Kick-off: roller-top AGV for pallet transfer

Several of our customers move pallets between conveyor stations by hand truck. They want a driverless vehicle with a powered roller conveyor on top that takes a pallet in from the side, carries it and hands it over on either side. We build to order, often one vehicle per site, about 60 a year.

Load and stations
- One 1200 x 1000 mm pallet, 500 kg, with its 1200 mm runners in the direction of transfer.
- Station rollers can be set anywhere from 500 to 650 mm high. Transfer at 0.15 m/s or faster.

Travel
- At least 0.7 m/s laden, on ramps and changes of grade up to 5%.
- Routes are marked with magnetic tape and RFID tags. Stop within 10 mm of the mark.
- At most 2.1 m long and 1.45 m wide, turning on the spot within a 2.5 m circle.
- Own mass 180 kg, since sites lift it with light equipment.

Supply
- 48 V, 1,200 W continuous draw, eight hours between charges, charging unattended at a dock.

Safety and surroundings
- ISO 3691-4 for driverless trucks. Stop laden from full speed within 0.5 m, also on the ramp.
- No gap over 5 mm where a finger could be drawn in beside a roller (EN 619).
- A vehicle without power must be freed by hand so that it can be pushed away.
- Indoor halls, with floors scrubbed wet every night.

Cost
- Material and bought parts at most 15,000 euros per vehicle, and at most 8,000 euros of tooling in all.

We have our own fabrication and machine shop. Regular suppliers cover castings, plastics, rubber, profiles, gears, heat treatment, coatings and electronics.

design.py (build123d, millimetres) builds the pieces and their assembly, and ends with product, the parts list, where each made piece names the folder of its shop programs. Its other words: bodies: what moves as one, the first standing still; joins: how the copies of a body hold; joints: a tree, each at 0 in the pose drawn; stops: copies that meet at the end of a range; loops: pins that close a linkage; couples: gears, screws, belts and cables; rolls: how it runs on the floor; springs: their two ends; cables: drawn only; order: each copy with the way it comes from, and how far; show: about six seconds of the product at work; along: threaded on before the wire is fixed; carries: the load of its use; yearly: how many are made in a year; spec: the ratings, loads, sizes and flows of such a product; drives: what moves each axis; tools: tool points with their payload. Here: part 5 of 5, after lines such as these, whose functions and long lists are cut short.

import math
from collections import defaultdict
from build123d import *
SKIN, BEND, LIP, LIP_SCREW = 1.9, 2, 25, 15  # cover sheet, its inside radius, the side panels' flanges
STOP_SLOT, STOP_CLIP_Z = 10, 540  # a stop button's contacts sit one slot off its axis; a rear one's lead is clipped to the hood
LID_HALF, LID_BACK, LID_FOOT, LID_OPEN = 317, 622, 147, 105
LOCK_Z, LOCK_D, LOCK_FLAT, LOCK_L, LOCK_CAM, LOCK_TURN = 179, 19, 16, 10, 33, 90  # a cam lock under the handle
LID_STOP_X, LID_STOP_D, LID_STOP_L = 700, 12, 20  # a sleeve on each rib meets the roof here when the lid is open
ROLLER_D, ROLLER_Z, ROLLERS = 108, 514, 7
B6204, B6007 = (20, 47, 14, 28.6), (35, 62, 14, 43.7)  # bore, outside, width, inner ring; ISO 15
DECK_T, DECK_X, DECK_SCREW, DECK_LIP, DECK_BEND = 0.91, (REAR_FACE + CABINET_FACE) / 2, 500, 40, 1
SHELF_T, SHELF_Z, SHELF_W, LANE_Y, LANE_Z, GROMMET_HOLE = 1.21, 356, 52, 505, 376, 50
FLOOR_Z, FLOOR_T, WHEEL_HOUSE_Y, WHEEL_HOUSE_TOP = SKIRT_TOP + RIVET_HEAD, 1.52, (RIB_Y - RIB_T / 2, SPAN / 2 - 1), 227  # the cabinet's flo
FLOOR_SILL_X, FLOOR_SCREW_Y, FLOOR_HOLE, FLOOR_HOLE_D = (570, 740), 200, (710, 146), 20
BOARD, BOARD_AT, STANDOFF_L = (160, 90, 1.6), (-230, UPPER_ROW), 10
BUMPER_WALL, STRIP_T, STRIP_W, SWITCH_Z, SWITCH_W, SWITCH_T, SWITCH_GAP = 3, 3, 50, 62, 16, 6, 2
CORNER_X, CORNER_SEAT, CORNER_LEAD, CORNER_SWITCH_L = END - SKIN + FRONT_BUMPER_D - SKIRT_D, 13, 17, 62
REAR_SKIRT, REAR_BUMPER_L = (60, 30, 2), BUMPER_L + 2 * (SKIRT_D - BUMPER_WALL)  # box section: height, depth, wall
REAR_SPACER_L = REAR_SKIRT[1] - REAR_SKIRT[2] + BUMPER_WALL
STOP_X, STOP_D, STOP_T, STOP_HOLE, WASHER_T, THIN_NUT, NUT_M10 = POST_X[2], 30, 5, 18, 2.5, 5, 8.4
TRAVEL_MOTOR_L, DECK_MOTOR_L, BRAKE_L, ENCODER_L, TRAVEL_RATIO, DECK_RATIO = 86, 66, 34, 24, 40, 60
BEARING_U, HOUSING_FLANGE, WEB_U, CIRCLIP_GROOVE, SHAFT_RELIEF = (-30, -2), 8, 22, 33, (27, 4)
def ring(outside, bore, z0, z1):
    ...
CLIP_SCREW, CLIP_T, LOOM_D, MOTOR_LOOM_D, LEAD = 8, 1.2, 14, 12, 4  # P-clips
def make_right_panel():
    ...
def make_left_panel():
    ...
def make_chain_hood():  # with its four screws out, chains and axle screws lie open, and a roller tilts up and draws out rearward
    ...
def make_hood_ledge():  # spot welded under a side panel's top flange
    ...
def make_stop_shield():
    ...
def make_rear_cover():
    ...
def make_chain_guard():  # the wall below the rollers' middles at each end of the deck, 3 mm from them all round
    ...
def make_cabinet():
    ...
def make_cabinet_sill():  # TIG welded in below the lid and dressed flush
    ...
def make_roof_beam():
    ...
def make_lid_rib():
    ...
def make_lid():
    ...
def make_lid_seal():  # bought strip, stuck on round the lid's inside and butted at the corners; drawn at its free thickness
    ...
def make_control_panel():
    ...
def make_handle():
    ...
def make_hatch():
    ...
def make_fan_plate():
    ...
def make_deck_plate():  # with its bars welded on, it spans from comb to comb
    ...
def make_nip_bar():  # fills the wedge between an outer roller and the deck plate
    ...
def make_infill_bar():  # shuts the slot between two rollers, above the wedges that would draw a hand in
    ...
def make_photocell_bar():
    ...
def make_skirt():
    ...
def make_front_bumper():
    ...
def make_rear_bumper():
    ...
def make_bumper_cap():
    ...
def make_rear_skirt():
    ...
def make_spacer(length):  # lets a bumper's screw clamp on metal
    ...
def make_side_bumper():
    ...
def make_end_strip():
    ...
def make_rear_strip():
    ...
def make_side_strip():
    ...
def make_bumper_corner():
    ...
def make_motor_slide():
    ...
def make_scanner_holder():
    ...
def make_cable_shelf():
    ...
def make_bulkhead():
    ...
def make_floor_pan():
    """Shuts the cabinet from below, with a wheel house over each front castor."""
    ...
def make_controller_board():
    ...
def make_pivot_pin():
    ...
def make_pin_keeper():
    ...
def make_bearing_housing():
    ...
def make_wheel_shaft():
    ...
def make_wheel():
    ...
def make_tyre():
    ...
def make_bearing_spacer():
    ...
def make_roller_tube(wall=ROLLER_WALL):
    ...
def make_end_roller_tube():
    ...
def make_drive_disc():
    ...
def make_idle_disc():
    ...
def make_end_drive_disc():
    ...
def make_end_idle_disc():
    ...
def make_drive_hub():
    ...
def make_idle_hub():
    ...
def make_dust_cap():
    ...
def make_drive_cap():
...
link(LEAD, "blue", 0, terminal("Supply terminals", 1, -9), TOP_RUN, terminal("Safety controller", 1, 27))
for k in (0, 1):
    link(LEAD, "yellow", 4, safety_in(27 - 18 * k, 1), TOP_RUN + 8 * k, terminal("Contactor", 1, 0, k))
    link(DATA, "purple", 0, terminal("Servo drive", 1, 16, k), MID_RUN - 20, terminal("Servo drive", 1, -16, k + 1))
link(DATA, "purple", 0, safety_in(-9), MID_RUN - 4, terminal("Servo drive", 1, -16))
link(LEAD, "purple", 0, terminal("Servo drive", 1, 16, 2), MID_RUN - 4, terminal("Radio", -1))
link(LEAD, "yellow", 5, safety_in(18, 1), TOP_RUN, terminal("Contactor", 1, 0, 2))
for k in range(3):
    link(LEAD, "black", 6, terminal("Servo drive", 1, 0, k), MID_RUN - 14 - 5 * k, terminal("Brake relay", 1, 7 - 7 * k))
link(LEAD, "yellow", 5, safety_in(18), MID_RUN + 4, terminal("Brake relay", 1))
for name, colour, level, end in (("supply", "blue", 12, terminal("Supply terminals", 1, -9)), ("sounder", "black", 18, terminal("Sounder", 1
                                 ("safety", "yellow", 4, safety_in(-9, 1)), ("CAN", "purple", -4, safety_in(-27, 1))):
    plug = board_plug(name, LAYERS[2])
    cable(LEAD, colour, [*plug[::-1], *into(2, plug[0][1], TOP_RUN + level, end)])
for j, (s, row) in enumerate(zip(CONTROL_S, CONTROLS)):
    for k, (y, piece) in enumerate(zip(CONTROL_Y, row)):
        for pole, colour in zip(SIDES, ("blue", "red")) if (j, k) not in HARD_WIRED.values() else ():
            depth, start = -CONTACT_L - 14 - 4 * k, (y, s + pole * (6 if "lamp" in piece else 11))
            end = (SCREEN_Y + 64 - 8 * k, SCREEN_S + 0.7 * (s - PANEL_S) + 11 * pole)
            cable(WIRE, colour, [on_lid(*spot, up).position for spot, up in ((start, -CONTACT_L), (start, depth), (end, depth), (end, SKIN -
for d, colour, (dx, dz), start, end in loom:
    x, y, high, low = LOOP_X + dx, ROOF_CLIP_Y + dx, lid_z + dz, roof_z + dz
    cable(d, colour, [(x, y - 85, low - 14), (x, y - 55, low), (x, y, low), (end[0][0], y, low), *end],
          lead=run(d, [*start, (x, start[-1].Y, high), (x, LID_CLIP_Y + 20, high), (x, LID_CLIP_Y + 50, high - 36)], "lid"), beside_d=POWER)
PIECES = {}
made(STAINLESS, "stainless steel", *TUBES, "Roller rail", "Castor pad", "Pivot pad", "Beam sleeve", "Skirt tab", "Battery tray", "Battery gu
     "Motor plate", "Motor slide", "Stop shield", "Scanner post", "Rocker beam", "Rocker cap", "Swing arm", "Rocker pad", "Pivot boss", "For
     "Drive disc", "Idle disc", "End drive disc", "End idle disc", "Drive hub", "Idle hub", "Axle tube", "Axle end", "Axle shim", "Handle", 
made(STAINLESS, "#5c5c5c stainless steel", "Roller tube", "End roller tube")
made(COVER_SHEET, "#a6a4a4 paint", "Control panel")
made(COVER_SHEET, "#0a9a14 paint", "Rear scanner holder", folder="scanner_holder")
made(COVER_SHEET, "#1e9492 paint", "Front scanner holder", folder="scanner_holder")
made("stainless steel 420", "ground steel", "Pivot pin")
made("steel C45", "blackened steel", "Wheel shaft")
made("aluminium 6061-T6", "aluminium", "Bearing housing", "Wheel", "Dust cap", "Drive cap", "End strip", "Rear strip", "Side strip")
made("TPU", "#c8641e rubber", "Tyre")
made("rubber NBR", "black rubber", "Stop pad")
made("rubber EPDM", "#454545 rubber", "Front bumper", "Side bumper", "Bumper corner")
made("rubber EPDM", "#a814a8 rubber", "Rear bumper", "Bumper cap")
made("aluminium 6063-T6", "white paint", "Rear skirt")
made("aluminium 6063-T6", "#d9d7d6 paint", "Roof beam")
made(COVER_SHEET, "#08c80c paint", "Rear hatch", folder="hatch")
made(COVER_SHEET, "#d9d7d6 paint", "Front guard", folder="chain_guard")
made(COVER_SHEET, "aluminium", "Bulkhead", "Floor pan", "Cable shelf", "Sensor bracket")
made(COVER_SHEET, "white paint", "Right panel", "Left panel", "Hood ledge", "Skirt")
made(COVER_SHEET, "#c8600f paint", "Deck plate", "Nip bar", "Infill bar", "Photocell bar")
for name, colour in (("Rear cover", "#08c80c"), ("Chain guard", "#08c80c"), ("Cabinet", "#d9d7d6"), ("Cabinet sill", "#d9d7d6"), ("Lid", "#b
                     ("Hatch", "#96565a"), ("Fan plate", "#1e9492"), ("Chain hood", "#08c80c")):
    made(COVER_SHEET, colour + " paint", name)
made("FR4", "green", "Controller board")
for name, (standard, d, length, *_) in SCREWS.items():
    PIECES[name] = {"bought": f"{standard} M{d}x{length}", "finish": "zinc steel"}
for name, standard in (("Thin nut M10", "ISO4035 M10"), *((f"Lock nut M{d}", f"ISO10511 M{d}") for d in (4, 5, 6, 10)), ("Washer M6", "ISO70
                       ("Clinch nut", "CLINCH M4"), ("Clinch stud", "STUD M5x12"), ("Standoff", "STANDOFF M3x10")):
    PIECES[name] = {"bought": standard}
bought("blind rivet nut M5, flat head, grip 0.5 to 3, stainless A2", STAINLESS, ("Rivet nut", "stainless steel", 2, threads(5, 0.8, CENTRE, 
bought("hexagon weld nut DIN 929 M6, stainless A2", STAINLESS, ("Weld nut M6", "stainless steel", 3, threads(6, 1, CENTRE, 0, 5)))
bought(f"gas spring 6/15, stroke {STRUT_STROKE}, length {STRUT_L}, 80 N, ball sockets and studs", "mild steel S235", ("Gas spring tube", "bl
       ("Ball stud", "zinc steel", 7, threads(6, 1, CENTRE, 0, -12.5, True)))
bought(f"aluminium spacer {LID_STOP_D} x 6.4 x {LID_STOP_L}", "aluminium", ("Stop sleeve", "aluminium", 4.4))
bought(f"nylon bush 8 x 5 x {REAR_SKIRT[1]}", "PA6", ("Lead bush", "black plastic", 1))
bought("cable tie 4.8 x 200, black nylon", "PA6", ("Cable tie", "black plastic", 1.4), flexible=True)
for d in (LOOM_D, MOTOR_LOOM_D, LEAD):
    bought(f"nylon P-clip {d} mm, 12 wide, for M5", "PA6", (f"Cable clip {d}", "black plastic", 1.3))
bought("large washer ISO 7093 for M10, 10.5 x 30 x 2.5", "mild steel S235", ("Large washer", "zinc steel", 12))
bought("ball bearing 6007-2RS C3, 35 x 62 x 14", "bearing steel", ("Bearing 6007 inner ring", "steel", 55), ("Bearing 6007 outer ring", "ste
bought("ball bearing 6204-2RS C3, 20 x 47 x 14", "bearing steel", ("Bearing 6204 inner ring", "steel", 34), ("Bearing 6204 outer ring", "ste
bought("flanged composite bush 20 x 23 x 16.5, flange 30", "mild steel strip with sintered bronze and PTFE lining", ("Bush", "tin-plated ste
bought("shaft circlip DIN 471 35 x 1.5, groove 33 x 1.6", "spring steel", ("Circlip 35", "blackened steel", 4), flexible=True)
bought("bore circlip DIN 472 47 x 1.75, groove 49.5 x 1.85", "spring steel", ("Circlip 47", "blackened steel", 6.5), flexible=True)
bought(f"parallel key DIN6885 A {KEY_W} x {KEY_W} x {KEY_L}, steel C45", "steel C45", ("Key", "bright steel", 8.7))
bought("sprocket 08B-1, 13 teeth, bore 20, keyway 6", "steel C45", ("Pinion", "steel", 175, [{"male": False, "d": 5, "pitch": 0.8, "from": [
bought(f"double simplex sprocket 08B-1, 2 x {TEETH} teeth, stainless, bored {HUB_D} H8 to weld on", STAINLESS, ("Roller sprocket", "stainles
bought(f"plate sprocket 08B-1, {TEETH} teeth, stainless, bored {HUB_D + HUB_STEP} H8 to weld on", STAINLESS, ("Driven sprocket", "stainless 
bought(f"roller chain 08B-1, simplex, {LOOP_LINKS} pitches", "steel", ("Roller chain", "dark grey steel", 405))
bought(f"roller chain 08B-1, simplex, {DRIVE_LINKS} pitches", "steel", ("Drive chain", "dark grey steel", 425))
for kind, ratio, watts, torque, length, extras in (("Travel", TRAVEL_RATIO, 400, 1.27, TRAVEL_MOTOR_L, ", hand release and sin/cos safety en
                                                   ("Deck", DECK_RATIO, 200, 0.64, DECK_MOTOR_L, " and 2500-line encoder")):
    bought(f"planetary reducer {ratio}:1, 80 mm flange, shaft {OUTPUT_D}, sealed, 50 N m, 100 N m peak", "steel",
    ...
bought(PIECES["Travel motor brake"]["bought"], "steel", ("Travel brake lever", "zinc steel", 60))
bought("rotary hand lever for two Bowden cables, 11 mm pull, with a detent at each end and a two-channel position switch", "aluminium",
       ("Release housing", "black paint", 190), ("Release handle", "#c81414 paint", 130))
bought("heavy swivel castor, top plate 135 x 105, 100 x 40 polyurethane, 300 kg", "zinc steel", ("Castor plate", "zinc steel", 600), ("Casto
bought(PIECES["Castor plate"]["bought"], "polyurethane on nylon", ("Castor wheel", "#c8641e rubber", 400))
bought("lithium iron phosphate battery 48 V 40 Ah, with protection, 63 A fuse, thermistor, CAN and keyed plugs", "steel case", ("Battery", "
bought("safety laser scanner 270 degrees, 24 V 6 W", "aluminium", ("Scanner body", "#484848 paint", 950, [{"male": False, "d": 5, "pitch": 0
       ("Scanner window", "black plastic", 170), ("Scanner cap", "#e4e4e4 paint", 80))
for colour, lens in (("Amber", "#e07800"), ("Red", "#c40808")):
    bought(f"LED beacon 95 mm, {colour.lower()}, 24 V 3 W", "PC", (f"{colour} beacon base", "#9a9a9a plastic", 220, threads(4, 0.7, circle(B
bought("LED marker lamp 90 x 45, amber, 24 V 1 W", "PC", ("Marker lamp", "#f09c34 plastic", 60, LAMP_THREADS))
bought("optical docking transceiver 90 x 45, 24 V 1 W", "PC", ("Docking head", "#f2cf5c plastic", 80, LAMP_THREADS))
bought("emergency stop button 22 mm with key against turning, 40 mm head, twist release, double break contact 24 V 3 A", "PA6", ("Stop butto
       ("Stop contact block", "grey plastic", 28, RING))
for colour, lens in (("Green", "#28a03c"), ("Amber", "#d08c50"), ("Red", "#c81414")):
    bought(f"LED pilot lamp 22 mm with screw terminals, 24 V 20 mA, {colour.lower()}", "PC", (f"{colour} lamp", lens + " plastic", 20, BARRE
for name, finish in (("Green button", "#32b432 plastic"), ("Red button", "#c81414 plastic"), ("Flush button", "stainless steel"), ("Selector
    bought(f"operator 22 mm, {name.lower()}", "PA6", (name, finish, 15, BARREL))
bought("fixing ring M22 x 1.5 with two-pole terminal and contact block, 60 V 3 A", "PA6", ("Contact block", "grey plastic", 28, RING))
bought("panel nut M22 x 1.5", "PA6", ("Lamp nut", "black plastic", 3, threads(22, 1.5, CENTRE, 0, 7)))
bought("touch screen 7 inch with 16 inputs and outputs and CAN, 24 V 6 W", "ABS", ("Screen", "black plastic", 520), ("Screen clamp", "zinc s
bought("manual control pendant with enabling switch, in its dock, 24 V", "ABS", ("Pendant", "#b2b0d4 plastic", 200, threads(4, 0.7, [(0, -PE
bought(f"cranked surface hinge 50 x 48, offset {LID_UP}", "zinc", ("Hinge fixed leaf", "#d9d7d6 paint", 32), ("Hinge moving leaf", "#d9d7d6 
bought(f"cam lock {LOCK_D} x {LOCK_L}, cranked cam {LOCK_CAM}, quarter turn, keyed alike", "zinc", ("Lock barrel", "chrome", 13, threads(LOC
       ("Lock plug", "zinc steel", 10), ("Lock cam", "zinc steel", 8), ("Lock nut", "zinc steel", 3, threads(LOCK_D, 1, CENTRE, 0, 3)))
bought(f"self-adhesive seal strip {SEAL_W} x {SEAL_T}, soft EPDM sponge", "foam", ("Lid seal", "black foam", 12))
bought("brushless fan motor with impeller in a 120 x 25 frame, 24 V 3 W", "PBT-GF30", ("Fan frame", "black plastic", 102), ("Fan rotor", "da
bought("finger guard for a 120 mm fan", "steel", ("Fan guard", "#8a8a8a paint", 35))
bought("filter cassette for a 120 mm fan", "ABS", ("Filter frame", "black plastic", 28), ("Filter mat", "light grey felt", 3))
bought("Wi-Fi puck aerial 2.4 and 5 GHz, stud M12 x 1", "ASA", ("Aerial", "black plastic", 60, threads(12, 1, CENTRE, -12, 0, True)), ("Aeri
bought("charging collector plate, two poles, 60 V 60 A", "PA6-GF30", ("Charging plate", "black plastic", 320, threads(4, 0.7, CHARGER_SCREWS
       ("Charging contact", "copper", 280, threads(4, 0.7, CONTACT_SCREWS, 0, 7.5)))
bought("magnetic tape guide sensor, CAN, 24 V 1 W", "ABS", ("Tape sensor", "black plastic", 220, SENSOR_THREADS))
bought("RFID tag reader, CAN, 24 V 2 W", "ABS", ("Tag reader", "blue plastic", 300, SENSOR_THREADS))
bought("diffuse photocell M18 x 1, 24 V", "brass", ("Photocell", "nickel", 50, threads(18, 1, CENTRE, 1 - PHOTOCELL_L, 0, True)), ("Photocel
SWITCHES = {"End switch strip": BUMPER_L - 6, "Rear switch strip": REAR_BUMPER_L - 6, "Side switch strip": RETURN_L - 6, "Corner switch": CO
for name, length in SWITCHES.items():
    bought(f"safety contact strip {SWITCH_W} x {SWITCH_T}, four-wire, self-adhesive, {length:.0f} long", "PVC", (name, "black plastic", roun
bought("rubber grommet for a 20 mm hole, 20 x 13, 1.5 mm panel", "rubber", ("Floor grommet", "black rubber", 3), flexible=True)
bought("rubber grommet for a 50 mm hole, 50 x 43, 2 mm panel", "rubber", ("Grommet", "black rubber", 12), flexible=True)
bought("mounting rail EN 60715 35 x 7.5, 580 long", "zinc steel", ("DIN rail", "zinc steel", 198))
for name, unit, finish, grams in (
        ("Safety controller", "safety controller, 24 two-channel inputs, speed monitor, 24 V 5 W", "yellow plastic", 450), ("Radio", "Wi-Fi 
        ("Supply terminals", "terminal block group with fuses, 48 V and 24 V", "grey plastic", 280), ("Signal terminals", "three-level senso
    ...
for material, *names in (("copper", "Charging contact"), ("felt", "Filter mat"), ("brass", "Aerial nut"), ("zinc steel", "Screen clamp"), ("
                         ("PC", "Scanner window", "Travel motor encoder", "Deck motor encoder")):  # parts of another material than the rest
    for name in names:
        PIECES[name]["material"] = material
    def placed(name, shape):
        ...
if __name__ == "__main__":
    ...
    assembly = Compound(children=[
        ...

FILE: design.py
        *placed("Cap screw M4x12", make_screw("Cap screw M4x12")),  # Cap screw M4x12
        *placed("Cap screw M4x16", make_screw("Cap screw M4x16")),  # Cap screw M4x16
        *placed("Key", make_key()),  # Key
        *placed("Bearing housing", make_bearing_housing()),  # Bearing housing
        *placed("Bearing 6007 inner ring", make_inner_ring(B6007)),  # Bearing 6007 inner ring
        *placed("Bearing 6007 outer ring", make_outer_ring(B6007)),  # Bearing 6007 outer ring
        *placed("Bearing spacer", make_bearing_spacer()),  # Bearing spacer
        *placed("Wheel shaft", make_wheel_shaft()),  # Wheel shaft
        *placed("Circlip 35", make_circlip(CIRCLIP_GROOVE, 1.5, 3.9)),  # Circlip 35
        *placed("Cap screw M6x25", make_screw("Cap screw M6x25")),  # Cap screw M6x25
        *placed("Wheel", make_wheel()),  # Wheel
        *placed("Tyre", make_tyre()),  # Tyre
        *placed("Cap screw M6x16", make_screw("Cap screw M6x16")),  # Cap screw M6x16
        *placed("Pivot pin", make_pivot_pin()),  # Pivot pin
        *placed("Pin keeper", make_pin_keeper()),  # Pin keeper
        *placed("Screw M5x10", make_screw("Screw M5x10")),  # Screw M5x10
        *placed("Large washer", ring(STOP_D, 10.5, 0, WASHER_T)),  # Large washer
        *placed("Lock nut M10", make_nut(10, 16, NUT_M10, 3)),  # Lock nut M10
        *placed("Deck reducer housing", make_reducer_housing()),  # Deck reducer housing
        *placed("Deck reducer input", make_reducer_input()),  # Deck reducer input
        *placed("Deck reducer output", make_reducer_output()),  # Deck reducer output
        *placed("Deck motor housing", make_motor_housing(DECK_MOTOR_L)),  # Deck motor housing
        *placed("Deck motor stator", make_motor_stator(DECK_MOTOR_L)),  # Deck motor stator
        *placed("Deck motor rotor", make_motor_rotor(DECK_MOTOR_L)),  # Deck motor rotor
        *placed("Deck motor brake", make_motor_brake()),  # Deck motor brake
        *placed("Deck motor encoder", make_motor_encoder()),  # Deck motor encoder
        *placed("Cap screw M6x12", make_screw("Cap screw M6x12")),  # Cap screw M6x12
        *placed("Motor slide", make_motor_slide()),  # Motor slide
        *placed("Washer M6", ring(12, 6.4, 0, 1.6)),  # Washer M6
        *placed("Pinion", make_pinion()),  # Pinion
        *placed("Set screw M5x10", make_screw("Set screw M5x10")),  # Set screw M5x10
        *placed("Cable shelf", make_cable_shelf()),  # Cable shelf
        *placed("Cable tie", make_cable_tie()),  # Cable tie
        *placed("Cable clip 12", make_cable_clip(MOTOR_LOOM_D)),  # Cable clip 12
        *placed("Cable clip 14", make_cable_clip(LOOM_D)),  # Cable clip 14
        *placed("Cable clip 4", make_cable_clip(LEAD)),  # Cable clip 4
        *placed("Bulkhead", make_bulkhead()),  # Bulkhead
        *placed("Floor pan", make_floor_pan()),  # Floor pan
        *placed("Screw M4x6", make_screw("Screw M4x6")),  # Screw M4x6
        *placed("Clinch nut", make_clinch_nut()),  # Clinch nut
        *placed("Standoff", ring(4.2, 3, 0, STANDOFF_L)),  # Standoff
        *placed("DIN rail", make_din_rail()),  # DIN rail
        *placed("Screw M4x8", make_screw("Screw M4x8")),  # Screw M4x8
        *placed("Sounder", make_module("Sounder")),  # Sounder
        *placed("Servo drive", make_module("Servo drive")),  # Servo drive
        *placed("Safety controller", make_module("Safety controller")),  # Safety controller
        *placed("Radio", make_module("Radio")),  # Radio
        *placed("Supply terminals", make_module("Supply terminals")),  # Supply terminals
        *placed("Signal terminals", make_module("Signal terminals")),  # Signal terminals
        *placed("Contactor", make_module("Contactor")),  # Contactor
        *placed("Converter", make_module("Converter")),  # Converter
        *placed("Isolator", make_module("Isolator")),  # Isolator
        *placed("Main relay", make_module("Main relay")),  # Main relay
        *placed("Brake relay", make_module("Brake relay")),  # Brake relay
        *placed("Precharge unit", make_module("Precharge unit")),  # Precharge unit
        *placed("Controller board", make_controller_board()),  # Controller board
        *placed("Screw M3x6", make_screw("Screw M3x6")),  # Screw M3x6
        *placed("Grommet", make_grommet(GROMMET_HOLE, SKIN)),  # Grommet
        *placed("Floor grommet", make_grommet(FLOOR_HOLE_D, FLOOR_T)),  # Floor grommet
        *placed("Deck plate", make_deck_plate()),  # Deck plate
        *placed("Chain guard", make_chain_guard()),  # Chain guard
        *placed("Front guard", make_chain_guard()),  # Front guard
        *placed("Nip bar", make_nip_bar()),  # Nip bar
        *placed("Infill bar", make_infill_bar()),  # Infill bar
        *placed("Photocell bar", make_photocell_bar()),  # Photocell bar
        *placed("Photocell", make_photocell()),  # Photocell
        *placed("Photocell nut", make_nut(18, 24, 4)),  # Photocell nut
        *placed("Roller tube", make_roller_tube()),  # Roller tube
        *placed("End roller tube", make_end_roller_tube()),  # End roller tube
        *placed("Drive hub", make_drive_hub()),  # Drive hub
        *placed("Drive disc", make_drive_disc()),  # Drive disc
        *placed("Idle disc", make_idle_disc()),  # Idle disc
        *placed("End drive disc", make_end_drive_disc()),  # End drive disc
        *placed("End idle disc", make_end_idle_disc()),  # End idle disc
        *placed("Idle hub", make_idle_hub()),  # Idle hub
        *placed("Roller sprocket", make_roller_sprocket()),  # Roller sprocket

        *placed("Driven sprocket", make_driven_sprocket()),  # Driven sprocket
        *placed("Bearing 6204 inner ring", make_inner_ring(B6204)),  # Bearing 6204 inner ring
        *placed("Bearing 6204 outer ring", make_outer_ring(B6204)),  # Bearing 6204 outer ring
        *placed("Axle tube", make_axle_tube()),  # Axle tube
        *placed("Axle end", make_axle_end()),  # Axle end
        *placed("Dust cap", make_dust_cap()),  # Dust cap
        *placed("Drive cap", make_drive_cap()),  # Drive cap
        *placed("Circlip 47", make_bore_circlip()),  # Circlip 47
        *placed("Axle shim", make_axle_shim()),  # Axle shim
        *placed("Cap screw M10x20", make_screw("Cap screw M10x20")),  # Cap screw M10x20
        *placed("Drive chain", make_chain(DRIVE_PINS)),  # Drive chain
        *placed("Roller chain", make_chain(LOOP_PINS)),  # Roller chain
        *placed("Rear cover", make_rear_cover()),  # Rear cover
        *placed("Release housing", make_release_housing()),  # Release housing
        *placed("Release handle", make_release_handle()),  # Release handle
        *placed("Chain hood", make_chain_hood()),  # Chain hood
        *placed("Hood ledge", make_hood_ledge()),  # Hood ledge
        *placed("Stop shield", make_stop_shield()),  # Stop shield
        *placed("Stop button body", make_stop_body()),  # Stop button body
        *placed("Stop button head", make_stop_head()),  # Stop button head
        *placed("Stop contact block", make_contact_block(STOP_SLOT, -STOP_SLOT)),  # Stop contact block
        *placed("Lamp nut", make_nut(22, 27, 7)),  # Lamp nut
        *placed("Contact block", make_contact_block()),  # Contact block
        *placed("Charging plate", make_charger_base()),  # Charging plate
        *placed("Charging contact", make_charger_contact()),  # Charging contact
        *placed("Cabinet", make_cabinet()),  # Cabinet
        *placed("Cabinet sill", make_cabinet_sill()),  # Cabinet sill
        *placed("Roof beam", make_roof_beam()),  # Roof beam
        *placed("Amber beacon base", make_beacon_base()),  # Amber beacon base
        *placed("Amber beacon lens", make_beacon_lens()),  # Amber beacon lens
        *placed("Red beacon base", make_beacon_base()),  # Red beacon base
        *placed("Red beacon lens", make_beacon_lens()),  # Red beacon lens
        *placed("Marker lamp", make_lamp()),  # Marker lamp
        *placed("Pendant", make_pendant()),  # Pendant
        *placed("Rear scanner holder", make_scanner_holder()),  # Rear scanner holder
        *placed("Front scanner holder", make_scanner_holder()),  # Front scanner holder
        *placed("Scanner body", make_scanner_body()),  # Scanner body
        *placed("Scanner window", make_scanner_window()),  # Scanner window
        *placed("Scanner cap", make_scanner_cap()),  # Scanner cap
        *placed("Screw M5x12", make_screw("Screw M5x12")),  # Screw M5x12
        *placed("Screw M5x8", make_screw("Screw M5x8")),  # Screw M5x8
        *placed("Right panel", make_right_panel()),  # Right panel
        *placed("Docking head", make_lamp()),  # Docking head
        *placed("Skirt", make_skirt()),  # Skirt
        *placed("Left panel", make_left_panel()),  # Left panel
        *placed("Aerial", make_aerial()),  # Aerial
        *placed("Aerial nut", make_nut(12, 17, 4)),  # Aerial nut
        *placed("Rear skirt", make_rear_skirt()),  # Rear skirt
        *placed("Lead bush", ring(8, 5, 0, REAR_SKIRT[1])),  # Lead bush
        *placed("Rear bumper", make_rear_bumper()),  # Rear bumper
        *placed("End strip", make_end_strip()),  # End strip
        *placed("End switch strip", make_switch_strip(SWITCHES["End switch strip"])),  # End switch strip
        *placed("Rear strip", make_rear_strip()),  # Rear strip
        *placed("Rear switch strip", make_switch_strip(SWITCHES["Rear switch strip"])),  # Rear switch strip
        *placed("Screw M5x20", make_screw("Screw M5x20")),  # Screw M5x20
        *placed("Front bumper", make_front_bumper()),  # Front bumper
        *placed("Side bumper", make_side_bumper()),  # Side bumper
        *placed("Side strip", make_side_strip()),  # Side strip
        *placed("Side switch strip", make_switch_strip(SWITCHES["Side switch strip"])),  # Side switch strip
        *placed("Corner switch", make_switch_strip(CORNER_SWITCH_L)),  # Corner switch
        *placed("Bumper corner", make_bumper_corner()),  # Bumper corner
        *placed("Bumper cap", make_bumper_cap()),  # Bumper cap
        *placed("Bumper spacer", make_spacer(BUMPER_WALL)),  # Bumper spacer
        *placed("Rear spacer", make_spacer(REAR_SPACER_L)),  # Rear spacer
        *placed("Screw M5x50", make_screw("Screw M5x50")),  # Screw M5x50
        *placed("Battery", make_battery()),  # Battery
        *placed("Hatch", make_hatch()),  # Hatch
        *placed("Rear hatch", make_hatch()),  # Rear hatch
        *placed("Fan plate", make_fan_plate()),  # Fan plate
        *placed("Fan frame", make_fan_frame()),  # Fan frame
        *placed("Fan rotor", make_fan_rotor()),  # Fan rotor
        *placed("Fan guard", make_fan_guard()),  # Fan guard
        *placed("Filter frame", make_filter_frame()),  # Filter frame
        *placed("Filter mat", make_filter_mat()),  # Filter mat
        *placed("Screw M4x40", make_screw("Screw M4x40")),  # Screw M4x40
        *placed("Lock nut M4", make_nut(4, 7, 3.2, 1.8)),  # Lock nut M4
        *placed("Lid", make_lid()),  # Lid
        *placed("Lid rib", make_lid_rib()),  # Lid rib
        *placed("Clinch stud", make_stud()),  # Clinch stud
        *placed("Lock nut M5", make_nut(5, 8, 4.7, 1.5)),  # Lock nut M5
        *placed("Control panel", make_control_panel()),  # Control panel
        *placed("Screen", make_screen()),  # Screen
        *placed("Screen clamp", make_screen_clamp()),  # Screen clamp
        *placed("Green lamp", make_pilot_lamp()),  # Green lamp
        *placed("Amber lamp", make_pilot_lamp()),  # Amber lamp
        *placed("Red lamp", make_pilot_lamp()),  # Red lamp
        *placed("Flush button", make_flush_button()),  # Flush button
        *placed("Selector", make_selector()),  # Selector
        *placed("Red button", make_push_button()),  # Red button
        *placed("Green button", make_push_button()),  # Green button
        *placed("Handle", make_handle()),  # Handle
        *placed("Lid seal", make_lid_seal()),  # Lid seal
        *placed("Lock barrel", make_lock_barrel()),  # Lock barrel
        *placed("Lock plug", make_lock_plug()),  # Lock plug
        *placed("Lock cam", make_lock_cam()),  # Lock cam
        *placed("Lock nut", make_nut(LOCK_D, 22, 3)),  # Lock nut
        *placed("Hinge moving leaf", hinge_leaf(1)),  # Hinge moving leaf
        *placed("Hinge fixed leaf", hinge_leaf(-1)),  # Hinge fixed leaf
        *placed("Stop sleeve", ring(LID_STOP_D, 6.4, 0, LID_STOP_L)),  # Stop sleeve
        *placed("Cap screw M6x35", make_screw("Cap screw M6x35")),  # Cap screw M6x35
        *placed("Gas spring tube", make_strut_tube()),  # Gas spring tube
        *placed("Gas spring rod", make_strut_rod()),  # Gas spring rod
        *placed("Ball stud", make_ball_stud()),  # Ball stud
        *placed("Lock nut M6", make_nut(6, 10, 5.2, 1.8)),  # Lock nut M6
    ])

product = {
    "name": "Roller-deck automated guided vehicle, 500 kg",
    "yearly": 60,
    "pieces": PIECES,
    "bodies": dict(BODIES),
    "joins": JOINS,
    "joints": JOINTS,
    "loops": LOOPS,
    "stops": STOPS_MET,
    "couples": COUPLES,
    "springs": SPRINGS,
    "drives": DRIVES,
    "rolls": {"along": [1, 0, 0], "wheels": WHEELS},
    "tools": [{"on": axle_tubes[middle], "at": [DECK_X, 0, ROLLER_Z + ROLLER_D / 2], "payload_kg": 500}],
    "carries": [{"on": roller_tubes, "newtons": 4905}],

    # Rails. 48 V, 63 A: fused battery, fused isolator, two contactors in series, the three servo drives (15 A, 40 A peak); the precharge unit bridges the second
    #   contactor with 22 ohms (2.4 A) for half a second before that closes. The charging plate reaches the isolator over the third contactor, and is dead unless that
    #   is closed. 48 V, 6 A: isolator, fuse in the supply terminals, main relay, converter; the panel's on/off selector switches the relay's coil by a red cable, so
    #   that nothing draws current when it is off. 24 V, 10 A: converter, supply terminals, then by blue cables safety controller, radio, the drives' logic and brake
    #   supply (1 A each) and controller board, and through the board the signal terminals and the screen. 5 V, 1 A: on the board.
    # Motors. Right wheel, deck and left wheel hang on servo drives 1, 2 and 3, each by an orange power cable (11 A, 27 A peak) and a green one to its encoder input.
    #   Green cables loop both wheels' safety encoders through to the safety controller's speed monitor.
    # Brakes. Each drive's brake output (24 V, 0.5 A) goes by a black link to the brake relay, through two force-guided contacts in series, and on by a black cable
    #   to its brake. The safety controller feeds the relay's coils and reads its feedback contact, so no drive can hold a brake open.
    # Stops. The five buttons, the bumpers' switches, two scanners, the brake release's switch, the reset button, the mode selector and the pendant's enabling switch
    #   reach two-channel inputs of the safety controller by yellow cables. It feeds the coils of the three contactors and of the precharge relay. A scanner has the
    #   drives ramp down, then takes their torque by the purple chain and drops the brake relay, at once if the wheels do not slow. A button or bumper drops the
    #   brake relay and the two contactors in series without delay, until reset.
    #   The hand lever on the rear face opens both travel brakes without power, by Bowden cables.
    # Signals, beacons, marker lamps and fan (board outputs) and tape sensors, tag reader, battery, pendant and screen
    #   (CAN) end on the signal terminals of their side; a grey loom joins each group to the board. The board drives the sounder, and asks the safety controller for
    #   the charging contactor by a high-side output (18 V or more into its input). The panel's lamps and its deck, start and halt buttons hang on the screen's inputs and outputs. A coaxial lead joins radio and aerial.
    # The 48 V leads (red and black, 10 mm2) and the panel's wires are single; every other cable has several cores, its return among them.
    "cables": CABLES,
    "order": ORDER,
    "show": [{"move": {"roll": 700, "fan": 1440}, "seconds": 2}, {"light": True, "seconds": 0.5}, {"move": {"deck drive": 900, "fan": 3600}, "seconds": 3, "steady": True},
             {"move": {"roll": 0, "fan": 5040}, "seconds": 2}, {"move": {"lid lock": LOCK_TURN}, "seconds": 0.3}, {"move": {"lid": LID_OPEN}, "seconds": 1},
             {"move": {"lid": 0}, "seconds": 1}, {"move": {"lid lock": 0}, "seconds": 0.3}],
    "spec": {"grams": 180000, "volts": 48, "watts": 1200, "run_hours": 8, "size": [1866, 1296, 745]},
}
